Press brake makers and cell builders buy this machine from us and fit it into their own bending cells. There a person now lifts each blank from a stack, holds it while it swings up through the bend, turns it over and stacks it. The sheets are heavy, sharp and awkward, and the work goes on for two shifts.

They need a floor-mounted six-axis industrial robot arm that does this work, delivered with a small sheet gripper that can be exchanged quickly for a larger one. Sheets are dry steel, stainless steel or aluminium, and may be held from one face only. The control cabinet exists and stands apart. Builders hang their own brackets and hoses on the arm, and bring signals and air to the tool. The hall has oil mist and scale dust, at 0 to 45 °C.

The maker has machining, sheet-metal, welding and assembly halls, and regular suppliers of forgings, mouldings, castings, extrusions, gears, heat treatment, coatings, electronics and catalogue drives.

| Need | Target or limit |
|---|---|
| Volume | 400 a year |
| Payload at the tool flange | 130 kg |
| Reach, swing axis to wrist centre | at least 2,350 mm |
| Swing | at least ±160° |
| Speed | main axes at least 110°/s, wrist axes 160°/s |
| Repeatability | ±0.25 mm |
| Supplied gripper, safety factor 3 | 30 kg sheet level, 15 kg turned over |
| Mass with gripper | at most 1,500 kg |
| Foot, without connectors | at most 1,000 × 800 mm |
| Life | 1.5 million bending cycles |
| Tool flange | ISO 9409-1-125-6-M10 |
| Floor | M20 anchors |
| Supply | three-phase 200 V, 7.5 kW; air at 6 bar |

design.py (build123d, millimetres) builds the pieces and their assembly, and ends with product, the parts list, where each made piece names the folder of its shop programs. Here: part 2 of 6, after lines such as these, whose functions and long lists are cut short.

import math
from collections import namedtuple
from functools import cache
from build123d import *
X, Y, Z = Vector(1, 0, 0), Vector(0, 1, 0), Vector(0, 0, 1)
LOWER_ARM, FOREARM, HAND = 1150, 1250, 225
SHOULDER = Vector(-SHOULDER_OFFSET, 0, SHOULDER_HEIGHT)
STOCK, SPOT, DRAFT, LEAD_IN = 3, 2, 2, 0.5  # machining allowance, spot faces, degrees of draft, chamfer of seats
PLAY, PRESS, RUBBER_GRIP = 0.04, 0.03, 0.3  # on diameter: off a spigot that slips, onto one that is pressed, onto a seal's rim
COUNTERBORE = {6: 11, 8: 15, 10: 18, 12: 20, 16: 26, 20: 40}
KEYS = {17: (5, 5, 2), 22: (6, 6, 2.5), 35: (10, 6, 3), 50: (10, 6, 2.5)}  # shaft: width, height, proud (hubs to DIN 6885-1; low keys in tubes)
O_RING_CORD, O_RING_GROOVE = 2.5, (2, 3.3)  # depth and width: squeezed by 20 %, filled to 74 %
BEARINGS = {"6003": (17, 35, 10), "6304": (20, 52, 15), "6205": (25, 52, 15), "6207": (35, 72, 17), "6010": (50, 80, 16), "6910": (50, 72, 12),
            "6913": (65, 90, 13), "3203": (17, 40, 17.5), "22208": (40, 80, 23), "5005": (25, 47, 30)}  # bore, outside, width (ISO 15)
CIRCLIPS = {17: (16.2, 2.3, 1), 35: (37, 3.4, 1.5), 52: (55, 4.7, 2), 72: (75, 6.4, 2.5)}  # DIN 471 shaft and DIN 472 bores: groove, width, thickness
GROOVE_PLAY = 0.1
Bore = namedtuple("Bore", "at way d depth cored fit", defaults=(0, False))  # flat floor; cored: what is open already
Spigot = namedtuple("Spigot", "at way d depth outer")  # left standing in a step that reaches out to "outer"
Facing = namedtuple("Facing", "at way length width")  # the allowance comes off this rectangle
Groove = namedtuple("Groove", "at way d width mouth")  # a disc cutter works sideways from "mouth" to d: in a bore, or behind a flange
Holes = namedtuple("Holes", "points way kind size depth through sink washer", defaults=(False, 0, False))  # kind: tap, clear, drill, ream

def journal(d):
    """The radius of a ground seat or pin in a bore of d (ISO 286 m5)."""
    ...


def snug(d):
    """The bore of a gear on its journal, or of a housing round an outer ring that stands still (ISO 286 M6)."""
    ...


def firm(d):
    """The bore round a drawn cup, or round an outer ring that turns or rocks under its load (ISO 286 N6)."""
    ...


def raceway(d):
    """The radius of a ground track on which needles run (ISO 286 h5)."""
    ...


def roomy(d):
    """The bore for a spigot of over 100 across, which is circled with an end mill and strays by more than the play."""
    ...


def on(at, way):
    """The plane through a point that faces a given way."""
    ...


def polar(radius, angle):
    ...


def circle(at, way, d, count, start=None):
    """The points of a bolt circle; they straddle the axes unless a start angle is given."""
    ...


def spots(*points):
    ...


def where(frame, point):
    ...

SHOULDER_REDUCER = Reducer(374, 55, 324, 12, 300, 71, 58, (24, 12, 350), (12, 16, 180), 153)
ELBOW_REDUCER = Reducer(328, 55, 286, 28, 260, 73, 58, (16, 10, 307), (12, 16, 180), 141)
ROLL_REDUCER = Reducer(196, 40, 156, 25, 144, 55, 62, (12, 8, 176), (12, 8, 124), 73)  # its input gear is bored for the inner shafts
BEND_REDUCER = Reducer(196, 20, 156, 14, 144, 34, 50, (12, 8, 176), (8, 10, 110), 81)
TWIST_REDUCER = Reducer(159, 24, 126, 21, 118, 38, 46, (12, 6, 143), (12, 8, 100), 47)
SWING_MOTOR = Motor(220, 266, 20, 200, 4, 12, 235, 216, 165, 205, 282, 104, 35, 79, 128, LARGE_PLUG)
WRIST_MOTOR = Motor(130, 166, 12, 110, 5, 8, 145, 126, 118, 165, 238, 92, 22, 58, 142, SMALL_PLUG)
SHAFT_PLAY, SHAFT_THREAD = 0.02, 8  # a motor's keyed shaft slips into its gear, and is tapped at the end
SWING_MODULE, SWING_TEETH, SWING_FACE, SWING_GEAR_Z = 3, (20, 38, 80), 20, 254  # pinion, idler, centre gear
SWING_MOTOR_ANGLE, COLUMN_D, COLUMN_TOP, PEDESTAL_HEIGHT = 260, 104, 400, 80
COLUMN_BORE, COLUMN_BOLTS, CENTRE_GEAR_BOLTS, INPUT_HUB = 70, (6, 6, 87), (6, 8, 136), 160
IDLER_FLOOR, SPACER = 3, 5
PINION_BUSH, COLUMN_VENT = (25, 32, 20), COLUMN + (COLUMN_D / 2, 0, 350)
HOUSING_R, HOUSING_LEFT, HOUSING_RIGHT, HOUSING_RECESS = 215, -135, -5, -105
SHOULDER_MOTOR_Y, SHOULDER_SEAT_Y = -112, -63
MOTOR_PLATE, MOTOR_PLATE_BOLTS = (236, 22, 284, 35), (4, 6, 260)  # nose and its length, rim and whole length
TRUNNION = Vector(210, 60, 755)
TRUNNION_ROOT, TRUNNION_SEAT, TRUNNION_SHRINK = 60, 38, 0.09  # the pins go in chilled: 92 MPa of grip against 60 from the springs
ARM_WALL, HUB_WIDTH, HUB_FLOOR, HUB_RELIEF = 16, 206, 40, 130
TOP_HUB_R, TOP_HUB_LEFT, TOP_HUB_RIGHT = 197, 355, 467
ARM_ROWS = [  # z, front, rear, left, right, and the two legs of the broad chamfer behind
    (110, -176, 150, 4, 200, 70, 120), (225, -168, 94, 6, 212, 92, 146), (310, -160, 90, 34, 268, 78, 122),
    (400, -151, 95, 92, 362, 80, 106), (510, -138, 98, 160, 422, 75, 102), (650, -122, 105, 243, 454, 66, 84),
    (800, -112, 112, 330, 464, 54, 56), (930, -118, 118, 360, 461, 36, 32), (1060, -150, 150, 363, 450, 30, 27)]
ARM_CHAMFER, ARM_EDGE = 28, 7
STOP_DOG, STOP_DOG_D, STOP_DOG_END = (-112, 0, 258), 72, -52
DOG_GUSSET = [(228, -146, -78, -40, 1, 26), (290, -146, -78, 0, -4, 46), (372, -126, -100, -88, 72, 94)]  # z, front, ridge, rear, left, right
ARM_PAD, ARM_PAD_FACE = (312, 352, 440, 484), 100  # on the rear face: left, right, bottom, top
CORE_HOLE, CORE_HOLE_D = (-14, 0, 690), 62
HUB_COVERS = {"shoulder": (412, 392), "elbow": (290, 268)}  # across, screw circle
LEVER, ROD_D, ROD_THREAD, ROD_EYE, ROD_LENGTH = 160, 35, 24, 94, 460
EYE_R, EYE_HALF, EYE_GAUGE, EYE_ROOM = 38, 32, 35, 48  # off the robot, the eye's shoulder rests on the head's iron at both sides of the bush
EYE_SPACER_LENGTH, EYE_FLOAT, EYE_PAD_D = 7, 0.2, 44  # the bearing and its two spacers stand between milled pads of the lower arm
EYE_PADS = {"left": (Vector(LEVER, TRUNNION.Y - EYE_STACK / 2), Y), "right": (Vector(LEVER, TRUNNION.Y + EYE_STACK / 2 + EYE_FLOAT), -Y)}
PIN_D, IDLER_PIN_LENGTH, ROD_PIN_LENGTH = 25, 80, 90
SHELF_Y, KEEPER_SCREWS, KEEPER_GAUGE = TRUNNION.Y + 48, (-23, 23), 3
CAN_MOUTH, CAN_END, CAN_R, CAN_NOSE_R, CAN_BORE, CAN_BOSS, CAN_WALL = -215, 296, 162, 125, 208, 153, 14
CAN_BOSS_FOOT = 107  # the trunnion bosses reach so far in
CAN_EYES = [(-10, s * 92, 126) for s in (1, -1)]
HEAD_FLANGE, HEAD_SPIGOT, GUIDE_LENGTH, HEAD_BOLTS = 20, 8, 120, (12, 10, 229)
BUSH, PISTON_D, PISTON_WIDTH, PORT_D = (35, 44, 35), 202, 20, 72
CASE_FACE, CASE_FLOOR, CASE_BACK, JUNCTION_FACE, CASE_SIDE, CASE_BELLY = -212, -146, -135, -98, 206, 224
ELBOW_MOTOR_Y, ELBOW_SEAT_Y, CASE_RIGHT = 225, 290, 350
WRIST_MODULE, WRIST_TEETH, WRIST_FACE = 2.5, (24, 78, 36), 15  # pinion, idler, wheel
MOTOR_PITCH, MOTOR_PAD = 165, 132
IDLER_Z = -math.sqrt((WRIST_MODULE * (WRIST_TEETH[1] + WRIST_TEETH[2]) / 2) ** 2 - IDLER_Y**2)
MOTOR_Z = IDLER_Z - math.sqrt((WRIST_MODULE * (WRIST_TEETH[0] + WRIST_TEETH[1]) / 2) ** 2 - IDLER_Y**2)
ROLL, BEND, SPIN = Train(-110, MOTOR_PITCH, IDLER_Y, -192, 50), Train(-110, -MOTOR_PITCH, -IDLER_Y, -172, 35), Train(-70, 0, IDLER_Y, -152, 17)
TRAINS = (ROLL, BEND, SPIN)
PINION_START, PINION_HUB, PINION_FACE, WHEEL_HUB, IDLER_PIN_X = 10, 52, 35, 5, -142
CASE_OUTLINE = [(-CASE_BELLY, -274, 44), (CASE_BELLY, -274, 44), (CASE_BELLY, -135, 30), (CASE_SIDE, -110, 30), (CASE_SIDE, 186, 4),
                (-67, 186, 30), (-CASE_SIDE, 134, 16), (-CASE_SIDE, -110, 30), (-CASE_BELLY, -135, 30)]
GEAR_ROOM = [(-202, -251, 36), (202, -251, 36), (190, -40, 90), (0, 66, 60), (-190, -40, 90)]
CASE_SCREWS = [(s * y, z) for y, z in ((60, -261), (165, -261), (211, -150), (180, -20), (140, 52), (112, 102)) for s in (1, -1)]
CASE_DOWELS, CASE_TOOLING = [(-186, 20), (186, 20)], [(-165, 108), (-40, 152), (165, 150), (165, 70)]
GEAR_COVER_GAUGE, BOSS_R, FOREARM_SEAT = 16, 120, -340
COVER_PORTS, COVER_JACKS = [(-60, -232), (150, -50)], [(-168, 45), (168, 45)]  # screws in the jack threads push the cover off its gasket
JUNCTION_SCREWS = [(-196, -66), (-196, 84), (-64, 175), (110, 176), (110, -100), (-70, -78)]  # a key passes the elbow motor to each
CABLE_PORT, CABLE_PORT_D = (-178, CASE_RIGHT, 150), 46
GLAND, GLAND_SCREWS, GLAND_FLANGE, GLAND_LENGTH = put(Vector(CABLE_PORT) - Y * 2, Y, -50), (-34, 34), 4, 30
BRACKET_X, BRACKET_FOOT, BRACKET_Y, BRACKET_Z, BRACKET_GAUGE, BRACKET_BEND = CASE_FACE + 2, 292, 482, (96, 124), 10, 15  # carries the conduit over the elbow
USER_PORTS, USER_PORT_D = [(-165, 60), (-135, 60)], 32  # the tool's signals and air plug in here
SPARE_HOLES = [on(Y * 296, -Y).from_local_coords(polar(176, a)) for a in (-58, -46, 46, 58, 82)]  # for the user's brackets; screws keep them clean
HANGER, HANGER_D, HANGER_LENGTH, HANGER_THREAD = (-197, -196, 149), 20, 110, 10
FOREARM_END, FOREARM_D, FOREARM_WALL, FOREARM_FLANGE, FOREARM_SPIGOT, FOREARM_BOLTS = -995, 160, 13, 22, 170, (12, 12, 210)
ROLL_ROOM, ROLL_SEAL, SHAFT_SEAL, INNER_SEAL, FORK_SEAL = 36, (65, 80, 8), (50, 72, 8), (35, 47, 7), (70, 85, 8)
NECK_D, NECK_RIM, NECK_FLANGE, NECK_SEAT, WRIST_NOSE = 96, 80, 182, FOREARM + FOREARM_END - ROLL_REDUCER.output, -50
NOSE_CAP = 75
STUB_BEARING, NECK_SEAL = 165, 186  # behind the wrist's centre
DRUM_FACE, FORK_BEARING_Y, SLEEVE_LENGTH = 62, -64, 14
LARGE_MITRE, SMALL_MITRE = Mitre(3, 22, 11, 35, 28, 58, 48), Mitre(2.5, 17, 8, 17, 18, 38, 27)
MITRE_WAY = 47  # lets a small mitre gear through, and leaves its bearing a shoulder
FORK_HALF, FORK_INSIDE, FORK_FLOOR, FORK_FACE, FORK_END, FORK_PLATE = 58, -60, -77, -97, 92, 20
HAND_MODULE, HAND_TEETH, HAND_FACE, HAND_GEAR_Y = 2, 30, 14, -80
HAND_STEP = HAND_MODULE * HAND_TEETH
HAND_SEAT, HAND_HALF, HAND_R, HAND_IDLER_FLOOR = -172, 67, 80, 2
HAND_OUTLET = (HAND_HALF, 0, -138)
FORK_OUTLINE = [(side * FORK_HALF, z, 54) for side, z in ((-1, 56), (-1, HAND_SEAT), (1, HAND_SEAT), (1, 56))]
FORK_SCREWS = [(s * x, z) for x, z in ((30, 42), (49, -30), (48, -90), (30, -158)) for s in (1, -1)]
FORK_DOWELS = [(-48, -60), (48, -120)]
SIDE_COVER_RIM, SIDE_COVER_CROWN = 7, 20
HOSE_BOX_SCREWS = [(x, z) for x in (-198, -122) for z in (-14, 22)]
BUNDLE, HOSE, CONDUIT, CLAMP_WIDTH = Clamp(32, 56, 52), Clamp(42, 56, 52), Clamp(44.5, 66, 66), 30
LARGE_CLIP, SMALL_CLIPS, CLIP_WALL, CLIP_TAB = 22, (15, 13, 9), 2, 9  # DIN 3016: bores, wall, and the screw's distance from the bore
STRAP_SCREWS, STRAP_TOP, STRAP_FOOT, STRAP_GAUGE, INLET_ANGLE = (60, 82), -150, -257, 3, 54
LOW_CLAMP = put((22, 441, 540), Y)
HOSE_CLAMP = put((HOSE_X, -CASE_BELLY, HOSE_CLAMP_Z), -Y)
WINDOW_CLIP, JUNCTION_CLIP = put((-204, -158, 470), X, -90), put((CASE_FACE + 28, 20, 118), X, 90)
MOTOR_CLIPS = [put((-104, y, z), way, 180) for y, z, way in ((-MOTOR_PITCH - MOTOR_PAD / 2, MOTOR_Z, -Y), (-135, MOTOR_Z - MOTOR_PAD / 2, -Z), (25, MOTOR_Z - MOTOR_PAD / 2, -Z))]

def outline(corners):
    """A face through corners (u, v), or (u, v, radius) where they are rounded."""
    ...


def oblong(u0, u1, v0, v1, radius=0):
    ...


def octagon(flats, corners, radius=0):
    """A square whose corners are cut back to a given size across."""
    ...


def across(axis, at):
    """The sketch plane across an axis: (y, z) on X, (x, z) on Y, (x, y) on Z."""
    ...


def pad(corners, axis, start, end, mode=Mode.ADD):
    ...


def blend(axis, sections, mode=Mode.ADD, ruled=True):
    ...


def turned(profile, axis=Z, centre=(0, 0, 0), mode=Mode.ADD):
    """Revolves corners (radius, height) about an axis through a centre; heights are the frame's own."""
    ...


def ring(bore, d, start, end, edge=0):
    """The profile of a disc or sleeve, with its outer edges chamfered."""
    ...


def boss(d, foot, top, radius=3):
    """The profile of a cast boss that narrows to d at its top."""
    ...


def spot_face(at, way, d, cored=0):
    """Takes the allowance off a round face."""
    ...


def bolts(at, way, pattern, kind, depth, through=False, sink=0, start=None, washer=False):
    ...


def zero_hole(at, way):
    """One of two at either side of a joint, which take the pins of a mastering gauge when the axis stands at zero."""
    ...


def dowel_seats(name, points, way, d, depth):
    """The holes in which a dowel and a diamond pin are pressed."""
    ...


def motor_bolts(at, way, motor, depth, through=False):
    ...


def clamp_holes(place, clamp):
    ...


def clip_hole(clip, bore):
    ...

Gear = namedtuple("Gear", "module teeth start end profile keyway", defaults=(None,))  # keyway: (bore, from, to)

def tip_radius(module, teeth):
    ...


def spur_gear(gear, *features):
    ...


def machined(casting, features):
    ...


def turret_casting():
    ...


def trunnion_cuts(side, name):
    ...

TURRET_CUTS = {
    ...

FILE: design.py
    "shoulder seat": Bore(SHOULDER + Y * SHOULDER_SEAT_Y, Y, roomy(SHOULDER_REDUCER.spigot), 13, 220, True),
    "motor plate room": Bore(SHOULDER + Y * (SHOULDER_SEAT_Y - 13), Y, MOTOR_PLATE[2] + 2, 14, 220),
    "motor plate seat": Bore(SHOULDER + Y * (SHOULDER_MOTOR_Y + MOTOR_PLATE[1]), Y, roomy(MOTOR_PLATE[0]), 21, 220, True),
    "motor plate threads": bolts(SHOULDER + Y * (SHOULDER_MOTOR_Y + MOTOR_PLATE[1]), Y, MOTOR_PLATE_BOLTS, "tap", 12),
    "shoulder bolt holes": bolts(SHOULDER + Y * HOUSING_RECESS, -Y, SHOULDER_REDUCER.case_bolts, "clear", SHOULDER_SEAT_Y - HOUSING_RECESS, sink=12),
    **trunnion_cuts(-1, "left"), **trunnion_cuts(1, "right"),
}


def make_turret():
    return machined(turret_casting(), TURRET_CUTS)


@cache
def pedestal_casting():
    top, motor = PEDESTAL_HEIGHT + STOCK, SWING_MOTOR
    with BuildPart() as part:
        turned([(0, -STOCK), (64, -STOCK), (68, 22, 8), (102, 50, 8), (104, 60), (0, 60)])
        blend(Z, [(56, octagon(motor.flange - 2, motor.corners - 2, 8)), (top, octagon(motor.flange, motor.corners, 8))])
        for angle in (45, 135, 225, 315):  # ribs under the corners
            loft([Rot(0, 0, angle) * Pos(0, 0, z) * outline(oblong(50, reach, -half, half, 3)) for z, reach, half in ((2, 67, 5), (57, 108, 8))])
        blend(Z, [(30, oblong(-20, 20, -105, -60, 4)), (57, oblong(-22, 22, -107, -60, 4))])  # pad
        turned([(0, -STOCK), (31, -STOCK), (32, 10 + STOCK), (53, 10 + STOCK), (56, 28, 8), (90, 56, 8), (93, top), (0, top)], mode=Mode.SUBTRACT)
    return part.part


PEDESTAL_CUTS = {
    "foot": spot_face((0, 0, 0), -Z, 136, 56),
    "motor face": spot_face((0, 0, PEDESTAL_HEIGHT), Z, 280, 180),
    "motor seat": Bore((0, 0, PEDESTAL_HEIGHT), Z, roomy(SWING_MOTOR.spigot), 6, 180, True),
    "floor": spot_face((0, 0, 10), Z, 102, 56),
    "pinion way": Bore((0, 0, 10), Z, COLUMN_BORE, 10.5, 56),
    "motor threads": motor_bolts((0, 0, PEDESTAL_HEIGHT), Z, SWING_MOTOR, 24, True),
    "screw holes": bolts((0, 0, 10), Z, COLUMN_BOLTS, "clear", 10),
    "dowel holes": Holes(circle((0, 0, 10), Z, COLUMN_BOLTS[2], 2, 0), Z, "ream", 6, 10, True),
}


def make_motor_pedestal():
    return machined(pedestal_casting(), PEDESTAL_CUTS)


def arm_section(row, wall=0):
    """Eight sides with soft edges; with a wall, the room inside."""
    z, front, rear, left, right, long, deep = row
    front, rear, left, right = front + wall, rear - wall, left + 1.6 * wall, right - 1.2 * wall
    c, long, deep = (leg - 0.7 * wall for leg in (ARM_CHAMFER, long, deep))
    corners = [Vector(x, y, z) for x, y in ((front + c, left), (rear - long, left), (rear, left + deep), (rear, right - c),
                                            (rear - c, right), (front + c, right), (front, right - c), (front, left + c))]
    if wall:
        return Face(Wire.make_polygon(corners))
    bends = [[p + (q - p).normalized() * ARM_EDGE for q in (corners[k - 1], corners[k - 7])] for k, p in enumerate(corners)]
    return Face(Wire([edge for k, p in enumerate(corners) for edge in (Edge.make_bezier(bends[k][0], p, bends[k][1]), Edge.make_line(bends[k][1], bends[k - 7][0]))]))


@cache
def lower_arm_casting():
    elbow = Z * LOWER_ARM
    with BuildPart() as part:
        loft([arm_section(row) for row in ARM_ROWS])
        turned([(0, -STOCK), (HOUSING_R - 2, -STOCK), (HOUSING_R - 2, HUB_WIDTH, 6), (0, HUB_WIDTH)], Y)
        turned([(0, TOP_HUB_LEFT - STOCK), (TOP_HUB_R, TOP_HUB_LEFT - STOCK), (TOP_HUB_R - 6, TOP_HUB_RIGHT, 30), (0, TOP_HUB_RIGHT)], Y, elbow)
        turned(boss(STOP_DOG_D, 70, STOP_DOG_END, 8), Y, STOP_DOG)
        blend(Z, [(z, [(front, left, 4), (ridge, left, 4), (rear, right - 16, 4), (rear, right), (front, right)]) for z, front, ridge, rear, left, right in DOG_GUSSET])
        pad(oblong(*ARM_PAD, 5), X, ARM_PAD_FACE - 12, ARM_PAD_FACE)
        extrude(LOW_CLAMP * outline(oblong(-44, 44, -18, 18, 8)), 22, dir=-Y)
        loft([arm_section(row, ARM_WALL) for row in ARM_ROWS], mode=Mode.SUBTRACT)
        turned(ring(0, 380, 2, HUB_FLOOR + STOCK), Y)
        turned(ring(0, 256, TOP_HUB_LEFT + 2, TOP_HUB_LEFT + HUB_FLOOR + STOCK), Y, elbow)
        turned([(0, HUB_FLOOR + STOCK), (108, HUB_FLOOR + STOCK), (112, TRUNNION.Y - EYE_ROOM / 2), (184, TRUNNION.Y - EYE_ROOM / 2, 6), (186, HUB_WIDTH + 20), (0, HUB_WIDTH + 20)], Y, mode=Mode.SUBTRACT)
        for (d, _), right, centre in zip(HUB_COVERS.values(), (HUB_WIDTH, TOP_HUB_RIGHT), ((0, 0, 0), elbow)):
            turned(ring(0, d + 4, right, right + 20), Y, centre, Mode.SUBTRACT)
        turned(boss(240, TOP_HUB_RIGHT + 1, TOP_HUB_LEFT + HUB_FLOOR + STOCK, 6), Y, elbow, Mode.SUBTRACT)
        for left, centre in ((0, (0, 0, 0)), (TOP_HUB_LEFT, elbow)):  # the middle of each floor stays as cast
            turned(boss(HUB_RELIEF, left - STOCK, left + 14), Y, centre, Mode.SUBTRACT)
            turned(boss(HUB_RELIEF, left + HUB_FLOOR + STOCK, left + HUB_FLOOR - 6), Y, centre, Mode.SUBTRACT)
        # the balancer's rod swings in a slot of the rim, between the hub's floor and a shelf
        pad([(126, -34, 24), (192, -70), (204, 0), (192, 70), (126, 34, 24)], Y, TRUNNION.Y + EYE_ROOM / 2, SHELF_Y)
        pad([(122, -150), (134, -200), (240, -200), (240, 190), (152, 190), (138, 110)], Y, TRUNNION.Y - EYE_ROOM / 2, TRUNNION.Y + EYE_ROOM / 2, Mode.SUBTRACT)
        for at, way in EYE_PADS.values():
            turned(boss(EYE_PAD_D, at.Y - way.Y * STOCK, at.Y + way.Y * STOCK, 1), Y, at)
        # scoop in the left face, with the hole for the core's print
        scoop = Pos(CORE_HOLE[0], 285, 720) * Rot(-30.5, 0, 0)
        loft([scoop * (across(Y, y) * outline(oblong(-half, half, -half - 62, half + 62, half - 1))) for y, half in ((-14, 58), (9, 42))], mode=Mode.SUBTRACT)
        turned(ring(0, CORE_HOLE_D, 230, 335), Y, CORE_HOLE, Mode.SUBTRACT)
    return part.part


def hub_cuts(name, centre, left, right, radius, reducer):
    at = Vector(0, left, centre)
    return {f"{name} face": spot_face(at, -Y, 2 * radius + 2, HUB_RELIEF - 4),
            f"{name} seat": Bore(at, -Y, roomy(reducer.carrier), 8, HUB_RELIEF - 4, True),
            f"{name} bolt face": spot_face(at + Y * HUB_FLOOR, Y, 224, HUB_RELIEF - 4),
            f"{name} grease ports": bolts(at + Y * (HUB_FLOOR - 6), Y, (2, 8, 80), "tap", HUB_FLOOR - 20, True, start=0),
            f"{name} bolt holes": bolts(at + Y * 8, -Y, reducer.carrier_bolts, "clear", HUB_FLOOR + STOCK - 8),
            f"{name} cover threads": bolts((0, right, centre), Y, (6, 5, HUB_COVERS[name][1]), "tap", 10, start=0)}


LOWER_ARM_CUTS = {
    **hub_cuts("shoulder", 0, 0, HUB_WIDTH, HOUSING_R, SHOULDER_REDUCER),
    **hub_cuts("elbow", LOWER_ARM, TOP_HUB_LEFT, TOP_HUB_RIGHT, TOP_HUB_R, ELBOW_REDUCER),
    **{f"{side} rod pad": spot_face(at, way, EYE_PAD_D + 2) for side, (at, way) in EYE_PADS.items()},
    "tooling threads": Holes([Vector(6 - HOUSING_R, TRUNNION.Y, side * 50) for side in (-1, 1)], -X, "tap", 8, 34, True),  # for the fixture, opposite the slot
    "rod pin hole": Holes(spots((LEVER, SHELF_Y, 0)), Y, "ream", PIN_D, ROD_PIN_LENGTH + 2),
    "keeper threads": Holes([Vector(LEVER, SHELF_Y, z) for z in KEEPER_SCREWS], Y, "tap", 6, 11),
    "low clamp threads": clamp_holes(LOW_CLAMP, CONDUIT),
    "shoulder zero hole": zero_hole((2 - HOUSING_R, 14, 0), -X),
    "elbow zero hole": zero_hole((TOP_HUB_R - 1, TOP_HUB_LEFT + 14, LOWER_ARM), X),
}


def make_lower_arm():
    return machined(lower_arm_casting(), LOWER_ARM_CUTS)


@cache
def canister_casting():
    mouth, w = CAN_MOUTH - STOCK, CAN_WALL
    with BuildPart() as part:
        turned([(0, mouth), (CAN_NOSE_R, mouth), (143, 30, 300), (CAN_R - 4, 150, 300), (CAN_R, 262, 72), (52, CAN_END - 7, 4), (48, CAN_END, 2), (0, CAN_END)], X)
        turned([(0, mouth), (CAN_BORE / 2 - STOCK, mouth), (CAN_BORE / 2 - STOCK, mouth + 30), (CAN_NOSE_R + 3 - w, mouth + 50), (143 - w, 30, 300), (CAN_R - 4 - w, 150, 300),
                (CAN_R - w, 262 - w + 3, 60), (40, CAN_END - 20), (15, CAN_END - 20), (15, CAN_END - 10), (PORT_D / 2, CAN_END - 10), (PORT_D / 2, CAN_END), (0, CAN_END)], X, mode=Mode.SUBTRACT)
        for side in (-1, 1):
            turned(boss(108, side * CAN_BOSS_FOOT, side * (CAN_BOSS + STOCK)), Y)
        for at in CAN_EYES:
            turned(boss(30, 84, at[2]), Z, at)
    return part.part


CANISTER_CUTS = {
    "mouth": spot_face((CAN_MOUTH, 0, 0), -X, 2 * CAN_NOSE_R + 8, 196),
    "head seat": Bore((CAN_MOUTH, 0, 0), -X, roomy(CAN_BORE), 36, 196, True),
    "head threads": bolts((CAN_MOUTH, 0, 0), -X, HEAD_BOLTS, "tap", 19),
    "jack threads": bolts(X * (CAN_END - 10), X, (8, 8, 52), "tap", 10, True),  # a jack in the port takes the springs' pull off the rod pin
    **{f"{name} boss": spot_face(Y * side * CAN_BOSS, Y * side, 114) for name, side in (("left", -1), ("right", 1))},
    **{f"{name} pin seat": Bore(Y * side * CAN_BOSS, Y * side, TRUNNION_ROOT, TRUNNION_SEAT, fit=True) for name, side in (("left", -1), ("right", 1))},
    "lifting eye threads": Holes(spots(*CAN_EYES), Z, "tap", 10, 18),
}


def make_balancer_canister():
    return machined(canister_casting(), CANISTER_CUTS)


def hub_outline(radius):
    return [(CASE_FACE + 2, -radius, 6), (radius, -radius, radius - 1), (radius, radius, radius - 1), (CASE_FACE + 2, radius, 6)]


@cache
def casing_casting():
    with BuildPart() as part:
        pad(CASE_OUTLINE, X, CASE_FACE - STOCK, CASE_BACK)
        pad([(-CASE_SIDE, -90, 6), (CASE_SIDE, -90, 6), *CASE_OUTLINE[4:7]], X, CASE_BACK, JUNCTION_FACE)
        pad(oblong(98, 122, -112, -80, 8), X, CASE_BACK, JUNCTION_FACE)
        pad(oblong(CASE_FACE + 2, JUNCTION_FACE - 2, -140, 184, 8), Y, CASE_SIDE - 10, 300)
        blend(Y, [(ELBOW_MOTOR_Y + 2, hub_outline(142)), (ELBOW_MOTOR_Y + 12, hub_outline(152)), (298, hub_outline(185)), (CASE_RIGHT - 2, hub_outline(187))])
        turned([(0, 304), (TOP_HUB_R - 2, 308, 8), (TOP_HUB_R, CASE_RIGHT, 2), (0, CASE_RIGHT)], Y)
        for angle in (-72, -16, 16):  # ribs round the hub
            rib = Rot(0, angle, 0) * outline([(134, ELBOW_MOTOR_Y + 3), (166, ELBOW_MOTOR_Y + 5, 14), (192, 310), (150, 310)])
            extrude(rib, 6, both=True)
        for train in TRAINS:
            with Locations(Pos(0, train.motor_y, MOTOR_Z)):
                add(Solid.extrude(across(X, CASE_BACK - 8) * outline(octagon(MOTOR_PAD, 168, 6)), X * (train.motor_x + STOCK - CASE_BACK + 8)))
        turned(boss(24, -140, HANGER[1], 1), Y, HANGER)
        for at in SPARE_HOLES:
            turned(boss(18, ELBOW_MOTOR_Y, at.Y, 2), Y, at, Mode.SUBTRACT)
        # gear room, open to the front
        pad(GEAR_ROOM, X, CASE_FACE - STOCK, CASE_FLOOR, Mode.SUBTRACT)
        for train in TRAINS:
            turned(ring(0, 72, CASE_FLOOR - 1, train.motor_x + STOCK), X, (0, train.motor_y, MOTOR_Z), Mode.SUBTRACT)
        for train in (BEND, SPIN):
            turned(boss(78, CASE_FLOOR - 1, CASE_FLOOR + 3, 2), X, (0, train.idler_y, IDLER_Z), Mode.SUBTRACT)
            turned([(0, CASE_FLOOR + 4), (19, CASE_FLOOR + 4), (16, train.plane), (16, train.plane - STOCK), (0, train.plane - STOCK)], X, (0, train.idler_y, IDLER_Z))
        # junction room, open to the rear, with the cables' way out at its lower left corner
        pad([(-186, -68, 10), (190, -68, 10), (190, 166, 10), (-62, 166, 20), (-186, 120, 10)], X, CASE_BACK, JUNCTION_FACE, Mode.SUBTRACT)
        pad([(-186, 34, 10), (-90, 34, 20), (0, 88, 40), (190, -14, 10), (190, 166, 10), (-62, 166, 20), (-186, 120, 10)], X, CASE_FACE + 28, CASE_BACK, Mode.SUBTRACT)
        pad(oblong(-184, -84, -96, -60), X, CASE_BACK, JUNCTION_FACE, Mode.SUBTRACT)
        turned(boss(58, CASE_BACK - 1, CASE_BACK + 14), X)
        x, y, z = CABLE_PORT
        loft([Face(Wire.make_circle(r, on(at, Y))) for r, at in ((36, (x + 32, 180, z - 24)), (20, (x, y - 26, z)), (20, (x, y + 1, z)))], ruled=True, mode=Mode.SUBTRACT)
        (front, z), (rear, _), r = *USER_PORTS, USER_PORT_D / 2
        pad(oblong(front - r, rear + r, z - r, z + r, r - 1), Y, -CASE_SIDE - 1, -180, Mode.SUBTRACT)
        # lightening pocket that follows the reducer's room
        blend(Y, [(y, [(CASE_FACE, 90), *[(*tuple(polar(r, a))[:2], 8) for a in (154, 180, 202)], (-r / 2 - 36, low, 8), (CASE_FACE, low)])
                  for y, r, low in ((222, 148, -122), (256, 172, -138), (294, 188, -164), (334, 188, -168))], Mode.SUBTRACT)
        for y, z in CASE_TOOLING:  # room for the heads of the fixture's screws
            turned(boss(26, CASE_FACE - STOCK, CASE_FACE + 8, 2), X, (0, y, z), Mode.SUBTRACT)
        turned([(0, ELBOW_MOTOR_Y - 2), (92, ELBOW_MOTOR_Y - 2), (92, ELBOW_MOTOR_Y + STOCK), (115, ELBOW_MOTOR_Y + STOCK), (115, 250), (140, 250),
                (140, ELBOW_SEAT_Y + STOCK), (168, ELBOW_SEAT_Y + STOCK), (170, CASE_RIGHT + 1), (0, CASE_RIGHT + 1)], Y, mode=Mode.SUBTRACT)
    return part.part


def wrist_motor_cuts(name, train):
    at = Vector(train.motor_x, train.motor_y, MOTOR_Z)
    return {f"{name} motor face": Bore(at + X * 11, X, 174, 11, 66), f"{name} motor seat": Bore(at, X, roomy(WRIST_MOTOR.spigot), 6, 66, True),
            f"{name} motor threads": motor_bolts(at, X, WRIST_MOTOR, 16)}


CASING_CUTS = {
    "joint face": Facing((CASE_FACE, 0, -44), -X, 2 * CASE_BELLY + 4, 464),
    # ISO 286 H7: the bearing comes on its shaft, and its outer ring, which stands still under its load, slides in
    "shaft bearing seat": Bore((CASE_FLOOR, 0, 0), -X, BEARINGS["3203"][1], BEARINGS["3203"][2] - 1, fit=True),
    "shaft relief": Bore((CASE_FLOOR + BEARINGS["3203"][2] - 1, 0, 0), -X, 30, 2),
    **{f"{name} idler boss": spot_face((t.plane, t.idler_y, IDLER_Z), -X, 40) for name, t in (("left", BEND), ("right", SPIN))},
    **{f"{name} idler pin seat": Bore((t.plane, t.idler_y, IDLER_Z), -X, PIN_D, IDLER_PIN_X - t.plane, fit=True) for name, t in (("left", BEND), ("right", SPIN))},
    **{f"{name} pinion room": Bore((CASE_FACE, t.motor_y, MOTOR_Z), -X, 74, 56, 64) for name, t in (("roll", ROLL), ("bend", BEND))},
    "cover threads": Holes([Vector(CASE_FACE, y, z) for y, z in CASE_SCREWS], -X, "tap", 10, 20),
    **dowel_seats("cover", [Vector(CASE_FACE, y, z) for y, z in CASE_DOWELS], -X, 10, 14),
    **wrist_motor_cuts("roll", ROLL), **wrist_motor_cuts("bend", BEND), **wrist_motor_cuts("twist", SPIN),
    "reducer face": spot_face((0, ELBOW_SEAT_Y, 0), Y, ELBOW_REDUCER.d + 4, 274),
    "reducer seat": Bore((0, ELBOW_SEAT_Y, 0), Y, roomy(ELBOW_REDUCER.spigot), ELBOW_SEAT_Y - ELBOW_MOTOR_Y - MOTOR_PLATE[1], 224, True),
    "motor plate seat": Bore((0, ELBOW_MOTOR_Y + MOTOR_PLATE[1], 0), Y, roomy(MOTOR_PLATE[0]), MOTOR_PLATE[1] + 1, 178, True),
    "reducer threads": bolts((0, ELBOW_SEAT_Y, 0), Y, ELBOW_REDUCER.case_bolts, "tap", 19),
    "motor plate threads": bolts((0, ELBOW_MOTOR_Y + MOTOR_PLATE[1], 0), Y, MOTOR_PLATE_BOLTS, "tap", 12),
    "gland seat": Bore(GLAND.position, Y, CABLE_PORT_D, 16, 36, True),
    "gland threads": Holes([where(GLAND, X * x) for x in GLAND_SCREWS], Y, "tap", 5, 10),
    "junction cover threads": Holes([Vector(JUNCTION_FACE, y, z) for y, z in JUNCTION_SCREWS], X, "tap", 5, 10),
    "hose box threads": Holes([Vector(x, -CASE_SIDE, z) for x, z in HOSE_BOX_SCREWS], -Y, "tap", 6, 13),
    "hose clamp threads": clamp_holes(HOSE_CLAMP, HOSE),
    "junction clip thread": clip_hole(JUNCTION_CLIP, LARGE_CLIP),
    **{f"motor clip thread {k}": clip_hole(*clip) for k, clip in enumerate(zip(MOTOR_CLIPS, SMALL_CLIPS), 1)},
    "bracket threads": Holes([Vector(BRACKET_X, BRACKET_FOOT + y, sum(BRACKET_Z) / 2) for y in (12, 44)], -X, "tap", 6, 13),
    "grease ports": Holes([Vector(CASE_BACK, y, -118) for y in (-30, 140)], X, "tap", 8, CASE_BACK - CASE_FLOOR, True),
    "wall tooling holes": Holes([Vector(CASE_FACE + 8, y, z) for y, z in CASE_TOOLING], -X, "drill", 8, 20, True),
    "rim tooling holes": Holes([on(Y * CASE_RIGHT, Y).from_local_coords(polar(181, a)) for a in (-95, -35, 35, 95)], Y, "drill", 8, 66, True),
    "spare threads": Holes(SPARE_HOLES, -Y, "tap", 6, 12),
    "hanger thread": Holes(spots(HANGER), -Y, "tap", HANGER_THREAD, 19),
    "zero hole": zero_hole((TOP_HUB_R - 1, CASE_RIGHT - 13, 0), X),
}


def make_elbow_casing():
    return machined(casing_casting(), CASING_CUTS)


def gear_cover_outline(inset):
    half = [(CASE_BELLY - inset, -274 + inset, 44), (CASE_BELLY - inset, -135, 30), (CASE_SIDE - inset, -110, 30), (CASE_SIDE - inset, 50 - inset, 40), (95, 134 - inset, 60)]
    return half + [(-y, z, r) for y, z, r in reversed(half)]


@cache
def gear_cover_casting():
    back, front, nose = CASE_FACE + STOCK, CASE_FACE - GEAR_COVER_GAUGE, FOREARM_SEAT - STOCK
    with BuildPart() as part:
        blend(X, [(back, gear_cover_outline(0)), (front, gear_cover_outline(1))])
        turned([(0, front + 2), (BOSS_R + 11, front + 2), (BOSS_R + 11, front), (BOSS_R + 4, front, 6), (BOSS_R, nose), (0, nose)], X)
        for angle in (-38, 0, 38):  # ribs down to the gear room's floor
            loft([Rot(angle, 0, 0) * (across(X, x) * outline(oblong(-half, half, -reach, -100, 3))) for x, reach, half in ((front + 1, 245, 8), (-300, 126, 5))])
        turned([(0, back), (29, back), (31, front - 18), (50, front - 18, 6), (56, front - 4, 6), (78, front - 4, 8), (FOREARM_SPIGOT / 2 - STOCK, nose), (0, nose)], X, mode=Mode.SUBTRACT)
    return part.part

GEAR_COVER_CUTS = {
    "joint face": Facing((CASE_FACE, 0, -70), X, 2 * CASE_BELLY + 4, 412),
    "tube bearing seat": Bore((CASE_FACE, 0, 0), X, snug(BEARINGS["6010"][1]), 16, 54, True),
    "seal seat": Bore((CASE_FACE - 16, 0, 0), X, SHAFT_SEAL[1], 10, 54, True),
    **{f"{name} idler pin seat": Bore((CASE_FACE, t.idler_y, IDLER_Z), X, PIN_D + 2 * PLAY, 11, fit=True) for name, t in (("left", BEND), ("right", SPIN))},
    "dowel holes": Holes([Vector(CASE_FACE, y, z) for y, z in CASE_DOWELS], X, "ream", 10, GEAR_COVER_GAUGE, True),
    "screw holes": Holes([Vector(CASE_FACE - GEAR_COVER_GAUGE, y, z) for y, z in CASE_SCREWS], -X, "clear", 10, GEAR_COVER_GAUGE + STOCK, sink=SPOT, washer=True),
    "grease ports": Holes([Vector(CASE_FACE - GEAR_COVER_GAUGE, y, z) for y, z in COVER_PORTS], -X, "tap", 8, GEAR_COVER_GAUGE - 8, True),
    "jack threads": Holes([Vector(CASE_FACE - GEAR_COVER_GAUGE, y, z) for y, z in COVER_JACKS], -X, "tap", 8, GEAR_COVER_GAUGE - 8, True),
    "fixture screw seats": Holes([Vector(CASE_FACE + STOCK, y, z) for y, z in COVER_PORTS + COVER_JACKS], X, "drill", 18, STOCK + 5),
    "forearm face": spot_face((FOREARM_SEAT, 0, 0), -X, 2 * BOSS_R + 8, 158),
    "forearm seat": Bore((FOREARM_SEAT, 0, 0), -X, roomy(FOREARM_SPIGOT), 8, 158, True),
    "forearm threads": bolts((FOREARM_SEAT, 0, 0), -X, FOREARM_BOLTS, "tap", 27),
}


def make_gear_cover():
    return machined(gear_cover_casting(), GEAR_COVER_CUTS)


FOREARM_PADS, FOREARM_SIDE_PAD = (-560, -760), Vector(-862, -FOREARM_D / 2 - 6, 0)


@cache
def forearm_casting():
    r, swell, rear, front = FOREARM_D / 2, ROLL_REDUCER.d / 2, FOREARM_SEAT + 6 + STOCK, FOREARM_END - STOCK
    flange, bore, seat, wall = FOREARM_SEAT - FOREARM_FLANGE - STOCK, r - FOREARM_WALL, ROLL_REDUCER.spigot / 2 - STOCK, FOREARM_END + ROLL_ROOM
    with BuildPart() as part:
        turned([(bore + 4, rear), (FOREARM_SPIGOT / 2 + STOCK, rear), (FOREARM_SPIGOT / 2 + STOCK, FOREARM_SEAT + STOCK), (BOSS_R + STOCK, FOREARM_SEAT + STOCK),
                (BOSS_R + STOCK, flange + 1.3), (r + 6, flange, 5), (r, -520, 500), (r - 2, -875, 40), (swell, -905, 20), (swell, front),
                (seat, front), (seat, wall), (37, wall), (37, wall + 14), (82, wall + 14, 8), (82, -912, 20), (bore - 2, -882, 40), (bore, -520, 500)], X)
        for x in FOREARM_PADS:  # for the user's brackets
            for side in (-1, 1):
                turned(boss(24, side * (r - 8), side * (r + 8), 2), Z, (x, 0, 0))
        turned(boss(24, 8 - r, FOREARM_SIDE_PAD.Y, 2), Y, FOREARM_SIDE_PAD)
    return part.part


FOREARM_CUTS = {
    "spigot end": spot_face((FOREARM_SEAT + 6, 0, 0), X, FOREARM_SPIGOT + 12, 130),
    "spigot": Spigot((FOREARM_SEAT + 6, 0, 0), X, FOREARM_SPIGOT - PLAY, 6, 2 * BOSS_R + 8),
    "rim": Spigot((FOREARM_SEAT, 0, 0), X, 2 * BOSS_R, FOREARM_FLANGE + STOCK, 2 * BOSS_R + 8),
    "flange holes": bolts((FOREARM_SEAT, 0, 0), X, FOREARM_BOLTS, "clear", FOREARM_FLANGE),
    "washer face": Groove((FOREARM_SEAT - FOREARM_FLANGE, 0, 0), X, 184, STOCK + 1, 2 * BOSS_R + 8),
    "reducer face": spot_face((FOREARM_END, 0, 0), -X, ROLL_REDUCER.d + 8, 130),
    "reducer seat": Bore((FOREARM_END, 0, 0), -X, roomy(ROLL_REDUCER.spigot), 26, 130, True),
    "seal seat": Bore((FOREARM_END + ROLL_ROOM, 0, 0), -X, *ROLL_SEAL[1:], 70, True),
    **{f"grease {name}": Holes([X * (FOREARM_END + ROLL_ROOM - 5) + way * ROLL_REDUCER.d / 2], way, "tap", 8, 24, True) for name, way in (("inlet", Z), ("outlet", -Z))},
    "zero hole": zero_hole((FOREARM_END + 12, -ROLL_REDUCER.d / 2, 0), -Y),
    "reducer threads": bolts((FOREARM_END, 0, 0), -X, ROLL_REDUCER.case_bolts, "tap", 18),
    "side pad thread": Holes([FOREARM_SIDE_PAD], -Y, "tap", 8, 11),
    "upper pad threads": Holes([Vector(x, 0, FOREARM_D / 2 + 8) for x in FOREARM_PADS], Z, "tap", 8, 11),
    "lower pad threads": Holes([Vector(x, 0, -FOREARM_D / 2 - 8) for x in FOREARM_PADS], -Z, "tap", 8, 11),
}


def make_forearm():
    return machined(forearm_casting(), FOREARM_CUTS)


@cache
def wrist_casting():
    r, rear, drum, left = NECK_D / 2, NECK_SEAT + 3 + STOCK, BEND_REDUCER.d / 2, FORK_FLOOR - STOCK
    with BuildPart() as part:
        turned([(0, WRIST_NOSE - STOCK), (r - 4, WRIST_NOSE - STOCK, 3), (r, -20, 60), (r, NECK_FLANGE - STOCK, 3), (NECK_RIM, NECK_FLANGE - STOCK + 1.2, 1), (NECK_RIM, rear), (0, rear)], X)
        turned([(0, left), (39, left), (40, FORK_INSIDE + 6), (45, FORK_INSIDE + 6), (52, 24, 10), (drum, 38, 6), (drum, DRUM_FACE + STOCK), (0, DRUM_FACE + STOCK)], Y)
        turned([(0, WRIST_NOSE - STOCK), (32, WRIST_NOSE - STOCK), (32, rear), (0, rear)], X, mode=Mode.SUBTRACT)
        turned([(0, 0), (30, 0), (38, 18), (38, 46), (75, 47), (75, DRUM_FACE + STOCK), (0, DRUM_FACE + STOCK)], Y, mode=Mode.SUBTRACT)
    return part.part


WRIST_CUTS = {
    "flange face": spot_face((NECK_SEAT + 3, 0, 0), X, 2 * NECK_RIM + 8, 60),
    "flange seat": Bore((NECK_SEAT + 3, 0, 0), X, roomy(ROLL_REDUCER.carrier), 3, 60, True),
    "flange holes": bolts((NECK_SEAT, 0, 0), X, ROLL_REDUCER.carrier_bolts, "clear", NECK_SEAT - NECK_FLANGE),
    "washer face": Groove((NECK_FLANGE, 0, 0), X, NECK_D + 9, STOCK + 1, 2 * NECK_RIM + 4),
    "stub bearing seat": Bore((NECK_SEAT, 0, 0), X, snug(BEARINGS["6207"][1]), NECK_SEAT - LARGE_MITRE.back, 64, True),
    "circlip groove": Groove((STUB_BEARING + BEARINGS["6910"][2] + CIRCLIPS[72][2] + GROOVE_PLAY, 0, 0), X, CIRCLIPS[72][0], CIRCLIPS[72][2] + GROOVE_PLAY, 70),
    "nose": Bore((-BEND_REDUCER.d / 2, 0, 0), -X, NOSE_CAP + 5, BEND_REDUCER.d / 2 + WRIST_NOSE, 44),
    "mitre room": Bore((WRIST_NOSE, 0, 0), -X, NOSE_CAP, LARGE_MITRE.back - 10 - WRIST_NOSE, 64, True),
    "drum face": spot_face((0, DRUM_FACE, 0), Y, BEND_REDUCER.d + 8, 144),
    "reducer seat": Bore((0, DRUM_FACE, 0), Y, roomy(BEND_REDUCER.spigot), 14.5, 144, True),
    "reducer threads": bolts((0, DRUM_FACE, 0), Y, BEND_REDUCER.case_bolts, "tap", 16),
    "knock-out holes": Holes(circle((0, DRUM_FACE + STOCK, 0), Y, BEND_REDUCER.case_bolts[2], 3, 60), Y, "drill", 8, 34, True),
    "journal end": spot_face((0, FORK_FLOOR, 0), -Y, 84),
    "journal": Spigot((0, FORK_FLOOR, 0), -Y, 2 * journal(BEARINGS["6913"][0]), FORK_BEARING_Y - FORK_FLOOR + SLEEVE_LENGTH, 96),
    "cross bearing seat": Bore((0, FORK_FLOOR, 0), -Y, snug(BEARINGS["6304"][1]), -FORK_FLOOR - SMALL_MITRE.back, fit=True),
    "mitre way": Bore((0, -SMALL_MITRE.back, 0), -Y, MITRE_WAY, 19),
    "roll zero hole": zero_hole((NECK_FLANGE + 9, -NECK_RIM, 0), -Y),
    "bend zero hole": zero_hole((0, DRUM_FACE - 10, BEND_REDUCER.d / 2), Z),
    "grease port": Holes(spots((20, 0, NECK_D / 2)), Z, "tap", 8, 13, True, SPOT),
}


def make_wrist_body():
    return machined(wrist_casting(), WRIST_CUTS)


@cache
def fork_casting():
    low = -2 * HAND_STEP
    with BuildPart() as cheek:
        pad(FORK_OUTLINE, Y, FORK_FACE - STOCK, FORK_INSIDE)
        fillet(cheek.faces().sort_by(Axis.Y)[-1].edges(), 5)
    with BuildPart() as part:
        pad([(-HAND_HALF, HAND_SEAT - STOCK), (HAND_HALF, HAND_SEAT - STOCK), (HAND_HALF, low - 4, 8), (0, low + 8, 60), (-HAND_HALF, low - 4, 8)],
            Y, FORK_FLOOR, FORK_END + STOCK)
        pad([(-24, FORK_INSIDE - 10), (24, FORK_INSIDE - 10), (280, 100), (-280, 100)], Z, HAND_SEAT - 2 * STOCK, 0, Mode.INTERSECT)  # narrows into the cheek
        add(cheek.part)
        turned([(0, FORK_INSIDE - 5), (37, FORK_INSIDE - 5), (35, 26, 16), (0, 26)], Y, Z * low)
        turned([(0, HAND_SEAT - STOCK), (HAND_R, HAND_SEAT - STOCK), (HAND_R, HAND_SEAT + 19, 4), (HAND_HALF - 4, HAND_SEAT + 27), (0, HAND_SEAT + 27)])
        turned(boss(100, FORK_INSIDE - 2, FORK_INSIDE + 6, 2), Y)  # round the seal
        pad(oblong(-36, 36, low - 36, 36, 35), Y, FORK_FACE - STOCK, FORK_FLOOR, Mode.SUBTRACT)  # gear room
        turned(ring(0, 68, FORK_FLOOR - 1, FORK_INSIDE + 7), Y, mode=Mode.SUBTRACT)
        turned(ring(0, 40, FORK_FLOOR - 1, -10), Y, Z * low, Mode.SUBTRACT)
        turned(ring(0, 46, HAND_SEAT - STOCK, HAND_SEAT + 35), mode=Mode.SUBTRACT)
    return part.part


FORK_CUTS = {
    "cover face": Facing((0, FORK_FACE, -58), -Y, 2 * FORK_HALF + 4, 232),
    "fork bearing seat": Bore((0, FORK_FACE, 0), -Y, snug(BEARINGS["6913"][1]), FORK_BEARING_Y - FORK_FACE, 64, True),
    "seal seat": Bore((0, FORK_BEARING_Y, 0), -Y, FORK_SEAL[1], 11, 64, True),
    "cross bearing seat": Bore((0, FORK_FLOOR, -2 * HAND_STEP), -Y, snug(BEARINGS["6304"][1]), -FORK_FLOOR - SMALL_MITRE.back, fit=True),
    "mitre way": Bore((0, -SMALL_MITRE.back, -2 * HAND_STEP), -Y, MITRE_WAY, 31),
    "idler pin seat": Bore((0, FORK_FLOOR, -HAND_STEP), -Y, 26, 1),
    "idler pin hole": Holes(spots((0, FORK_FLOOR, -HAND_STEP)), -Y, "ream", 12, FORK_INSIDE - FORK_FLOOR, True),
    "cover threads": Holes([Vector(x, FORK_FACE, z) for x, z in FORK_SCREWS], -Y, "tap", 5, 12),
    **dowel_seats("cover", [Vector(x, FORK_FACE, z) for x, z in FORK_DOWELS], -Y, 6, 12),
    "reducer face": Facing((0, 8, HAND_SEAT), -Z, 184, 184),
    "reducer seat": Bore((0, 0, HAND_SEAT), -Z, roomy(TWIST_REDUCER.spigot), TWIST_REDUCER.spigot_length + 1, fit=True),
    "mitre room": Bore((0, 0, HAND_SEAT + TWIST_REDUCER.spigot_length + 1), -Z, 52, 28),
    "reducer threads": bolts((0, 0, HAND_SEAT), -Z, TWIST_REDUCER.case_bolts, "tap", 15),
    "plate face": Facing((0, FORK_END, -144), Y, 138, 68),
    "plate threads": Holes([Vector(x, FORK_END, z) for x in (-54, -31, 31, 54) for z in (-138, -162)], Y, "tap", 10, 22),
    "plate dowel holes": Holes([Vector(x, FORK_END, -126) for x in (-15, 15)], Y, "ream", 10, 14),
    "zero hole": zero_hole((-HAND_R, 0, HAND_SEAT + 8), -X),
    "strap threads": Holes([Vector(-HAND_HALF, y, STRAP_TOP) for y in STRAP_SCREWS], -X, "tap", 6, 11),
    "grease outlet": Holes(spots(HAND_OUTLET), X, "tap", 8, 10),
    "grease way": Holes(spots(HAND_OUTLET), X, "drill", 6.8, HAND_HALF - 25, True),
}


def make_bend_housing():
    return machined(fork_casting(), FORK_CUTS)


@cache
def side_cover_casting():
    def edge(inset):
        return [(x - math.copysign(inset, x), z - math.copysign(inset, z), r - inset) for x, z, r in FORK_OUTLINE]

    rim, crown = FORK_FACE - SIDE_COVER_RIM, FORK_FACE - SIDE_COVER_CROWN
    with BuildPart() as part:
        blend(Y, [(FORK_FACE + STOCK, edge(0)), (rim, edge(0.5))])
        blend(Y, [(rim + 1, edge(16)), (crown + 4, edge(21)), (crown, edge(31))], ruled=False)
    return part.part


SIDE_COVER_CUTS = {
    "joint face": Facing((0, FORK_FACE, -58), Y, 2 * FORK_HALF + 4, 232),
    **{f"{name} bearing seat": Bore((0, FORK_FACE, z), Y, snug(BEARINGS["6003"][1]), 10, fit=True) for name, z in (("upper", 0), ("lower", -2 * HAND_STEP))},
    **{f"{name} relief": Bore((0, FORK_FACE - 10, z), Y, 28, 2) for name, z in (("upper", 0), ("lower", -2 * HAND_STEP))},
    "idler pin seat": Holes(spots((0, FORK_FACE, -HAND_STEP)), Y, "ream", BEARINGS["6003"][0], 9),
    "screw holes": Holes([Vector(x, FORK_FACE, z) for x, z in FORK_SCREWS], Y, "clear", 5, SIDE_COVER_RIM),
    "dowel holes": Holes([Vector(x, FORK_FACE, z) for x, z in FORK_DOWELS], Y, "ream", 6, SIDE_COVER_RIM, True),
    "grease port": Holes(spots((0, FORK_FACE, -30)), Y, "tap", 8, SIDE_COVER_CROWN, True),
}


def make_side_cover():
    return machined(side_cover_casting(), SIDE_COVER_CUTS)


@cache
def fork_plate_casting():
    def edge(inset):
        return [(104 - inset, 92 - inset, 88 - inset), (-104 + inset, 92 - inset, 88 - inset), (-70 + inset, -178 + inset, 12), (70 - inset, -178 + inset, 12)]

    with BuildPart() as part:
        blend(Y, [(FORK_END - STOCK, edge(0)), (FORK_END + FORK_PLATE - 4, edge(1)), (FORK_END + FORK_PLATE, edge(5))])
    return part.part


FORK_PLATE_CUTS = {
    "joint face": Facing((0, FORK_END, -43), -Y, 200, 276),
    "reducer seat": Bore((0, FORK_END, 0), -Y, roomy(BEND_REDUCER.carrier), 4, fit=True),
    "dowel holes": Holes(FORK_CUTS["plate dowel holes"].points, -Y, "ream", 10, FORK_PLATE, True),
    "reducer bolt holes": bolts((0, FORK_END + FORK_PLATE, 0), Y, BEND_REDUCER.carrier_bolts, "clear", FORK_PLATE - 4, sink=6, washer=True),
    "housing bolt holes": Holes([p + Y * FORK_PLATE for p in FORK_CUTS["plate threads"].points], Y, "clear", 10, FORK_PLATE, sink=6, washer=True),
    "zero hole": zero_hole((-93, FORK_END + 8, 0), -X),
}


def make_fork_plate():
    return machined(fork_plate_casting(), FORK_PLATE_CUTS)


# ================================================================ gears
def idler_bore(bearing):
    return firm(BEARINGS[bearing][1])


def idler_groove(bearing, floor):
    """The radius and the flanks of the groove above a bearing."""
    _, d, width = BEARINGS[bearing]
    return CIRCLIPS[d][0] / 2, floor + width, floor + width + CIRCLIPS[d][2] + GROOVE_PLAY


def idler(module, teeth, face, bearing, floor):
    """A gear on one ball bearing, which lies between a shoulder and a circlip."""
    tip, r, (groove, low, high) = tip_radius(module, teeth), idler_bore(bearing) / 2, idler_groove(bearing, floor)
    hub, top = round(r + 7), high + 2
    foot = [(r - 3, 0)] if floor else [(r - 3, -3), (hub, -3), (hub, 0)]
    return Gear(module, teeth, 0, face, [*foot, (tip, 0), (tip, face), (hub, face), (hub, top), (r + LEAD_IN, top), (r, top - LEAD_IN),
                                         (r, high), (groove, high), (groove, low), (r, low), (r, floor), (r - 3, floor)])


def wheel(module, teeth, face, bore, hub_d, hub):
    tip, r = tip_radius(module, teeth), snug(bore) / 2
    top = [(hub_d / 2, face), (hub_d / 2, face + hub - 1.5), (hub_d / 2 - 2, face + hub)] if hub else []
    profile = [(r, 0), (tip, 0), (tip, face), *top, (r + LEAD_IN, face + hub), (r, face + hub - LEAD_IN)]
    return Gear(module, teeth, 0, face, profile, (bore, 0, face + hub))


# A pinion's blind socket stands on the end of the motor's shaft, and a screw through the web draws it down there
Socket = namedtuple("Socket", "bore hub_r mouth floor web")


def pinion(module, teeth, face, foot, socket):
    """The foot is its outside, from the free end up to the teeth."""
    bore, hub_r, mouth, floor, web = socket
    r, pocket = bore / 2, COUNTERBORE[SHAFT_THREAD] / 2
    profile = [(0, floor - web), (pocket, floor - web), (pocket, foot[0][1]), *foot, (tip_radius(module, teeth), face), (hub_r, face), (hub_r, mouth - 1), (hub_r - 1, mouth),
               (r + LEAD_IN, mouth), (r, mouth - LEAD_IN), (r, floor), (0, floor)]
    return Gear(module, teeth, 0, face, profile, (bore, floor + KEYS[bore][0] / 2, mouth))


def socket_holes(socket):
    """For the screw, and for the slotting tool to run out at the keyway's end."""
    run_out = KEYS[socket.bore][0] + 2
    return (Holes([Z * (socket.floor - socket.web)], -Z, "clear", SHAFT_THREAD, socket.web),
            Holes(spots((socket.hub_r, 0, socket.floor + run_out / 2 + 0.5)), X, "drill", run_out, socket.hub_r - socket.bore / 2 + 1, True))


SWING_PINION_TIP, CENTRE_GEAR_TIP = tip_radius(SWING_MODULE, SWING_TEETH[0]), tip_radius(SWING_MODULE, SWING_TEETH[2])
PINION_JOURNAL, PINION_SLEEVE, CENTRE_GEAR_BORE = 23, 196, 116  # the pinion's lengths below and above the foot of its teeth
SWING_SOCKET = Socket(SWING_MOTOR.shaft, 25.5, PINION_SLEEVE, COLUMN_TOP + PEDESTAL_HEIGHT - SWING_MOTOR.shaft_length - SWING_GEAR_Z, 108)
SWING_PINION = pinion(SWING_MODULE, SWING_TEETH[0], SWING_FACE + 2,
                      [(10.5, -PINION_JOURNAL), (raceway(PINION_BUSH[0]), 3 - PINION_JOURNAL), (raceway(PINION_BUSH[0]), 0), (SWING_PINION_TIP, 0)], SWING_SOCKET)
SWING_IDLER_GEAR = idler(SWING_MODULE, SWING_TEETH[1], SWING_FACE, "6205", IDLER_FLOOR)
CENTRE_GEAR = Gear(SWING_MODULE, SWING_TEETH[2], 0, SWING_FACE, [
    (CENTRE_GEAR_BORE / 2 + LEAD_IN, 0), (CENTRE_GEAR_TIP, 0), (CENTRE_GEAR_TIP, SWING_FACE), (CENTRE_GEAR_BORE / 2, SWING_FACE), (CENTRE_GEAR_BORE / 2, LEAD_IN)])
CENTRE_GEAR_HOLES = bolts((0, 0, SWING_FACE), Z, CENTRE_GEAR_BOLTS, "clear", SWING_FACE)
WRIST_PINION_TIP, WRIST_PINION_END = tip_radius(WRIST_MODULE, WRIST_TEETH[0]), PINION_FACE + PINION_HUB
WRIST_SOCKET = Socket(WRIST_MOTOR.shaft, 19, WRIST_PINION_END, WRIST_PINION_END + PINION_START - WRIST_MOTOR.shaft_length, 28)
WRIST_PINION = pinion(WRIST_MODULE, WRIST_TEETH[0], PINION_FACE, [(WRIST_PINION_TIP, 0)], WRIST_SOCKET)
WRIST_IDLER = idler(WRIST_MODULE, WRIST_TEETH[1], WRIST_FACE, "6205", 0)
ROLL_WHEEL = wheel(WRIST_MODULE, WRIST_TEETH[2], WRIST_FACE, ROLL.shaft, 60, WHEEL_HUB)
# Needle thrust bearings part the three wheels, so that their stack is shut in between the casing's bearing and the cover's
SMALL_THRUST, MIDDLE_THRUST, LARGE_THRUST, BEND_WHEEL_AT = (17, 30, 4), (20, 35, 4), (35, 52, 4), -BEND.plane - 0.9
BEND_WHEEL = wheel(WRIST_MODULE, WRIST_TEETH[2], WRIST_FACE + 1.8, BEND.shaft, 0, 0)
TWIST_WHEEL = wheel(WRIST_MODULE, WRIST_TEETH[2], WRIST_FACE, SPIN.shaft, 25, WHEEL_HUB)
HAND_GEAR = wheel(HAND_MODULE, HAND_TEETH, HAND_FACE, SMALL_MITRE.bore, 25, HAND_GEAR_Y - HAND_FACE - FORK_FACE)
HAND_IDLER = idler(HAND_MODULE, HAND_TEETH, HAND_FACE, "6003", HAND_IDLER_FLOOR)


def make_swing_pinion():
    return spur_gear(SWING_PINION, *socket_holes(SWING_SOCKET))


def make_swing_idler():
    return spur_gear(SWING_IDLER_GEAR)


def make_centre_gear():
    return spur_gear(CENTRE_GEAR, CENTRE_GEAR_HOLES)


def make_wrist_pinion():
    return spur_gear(WRIST_PINION, *socket_holes(WRIST_SOCKET))


def make_wrist_idler():
    return spur_gear(WRIST_IDLER)


def make_roll_wheel():
    return spur_gear(ROLL_WHEEL)


def make_bend_wheel():
    return spur_gear(BEND_WHEEL)


def make_twist_wheel():
    return spur_gear(TWIST_WHEEL)


def make_hand_gear():
    return spur_gear(HAND_GEAR)


def make_hand_idler():
    return spur_gear(HAND_IDLER)


# ================================================================ shafts
# The three in the forearm lie along z, measured forward from the elbow axis
Shaft = namedtuple("Shaft", "d profile keys spline", defaults=(None,))
Spline = namedtuple("Spline", "teeth start end female")  # involute, module 1
NEEDLE_BUSH, NEEDLE_SEAL, REAR_BUSH, REAR_SEAL = (17, 23, 12), (17, 23, 3), (20, 26, 12), (20, 26, 4)
NEEDLE_PLAY = 0.025  # of a drawn cup that is pressed in, over its nominal bore
SPLINE_NECK, UNDERCUT = 12, 6  # the hob runs out in a neck, the shaper's cutter in an undercut
# The wrist is built on the bench. Two stubs, measured back from its centre, carry its mitre gears
BEND_SOCKET, TWIST_SOCKET = Spline(33, 172, 198, True), Spline(15, 146, 164, True)
# Each long shaft is located behind and slides in a spline in front, as the warm forearm outgrows it by 0.3.
# The roll tube's spline, packed with MoS2 paste, meets its socket 5 after the reducer's spigot has entered the forearm.
BEND_SPLINE, TWIST_SPLINE = (Spline(s.teeth, FOREARM - s.end - 1, FOREARM - s.start - 1, False) for s in (BEND_SOCKET, TWIST_SOCKET))
ROLL_SOCKET, ROLL_MOUTH = Spline(45, -40, -18, True), -50  # in the reducer's input, from its mounting face
ROLL_SPLINE = Spline(ROLL_SOCKET.teeth, ROLL_SOCKET.start - FOREARM_END, ROLL_SOCKET.end - FOREARM_END - 2, False)
# The gear room's grease fills the roll tube: past its spline, a plain nose slides in an O-ring of the input and keeps the forearm dry
ROLL_NOSE_D, ROLL_NOSE_LENGTH, ROLL_NOSE_PLAY, ROLL_NOSE_LAND = 42, 20, 0.4, 2  # the play leaves the centring to the spline; the land lies before the groove
ROLL_NOSE_END, ROLL_NOSE_GROOVE_D = ROLL_SPLINE.end + ROLL_NOSE_LENGTH, ROLL_NOSE_D + 2 * O_RING_GROOVE[0]
ROLL_NOSE_GROOVE = [ROLL_SOCKET.end + UNDERCUT + ROLL_NOSE_LAND + z for z in (0, O_RING_GROOVE[1])]  # its flanks
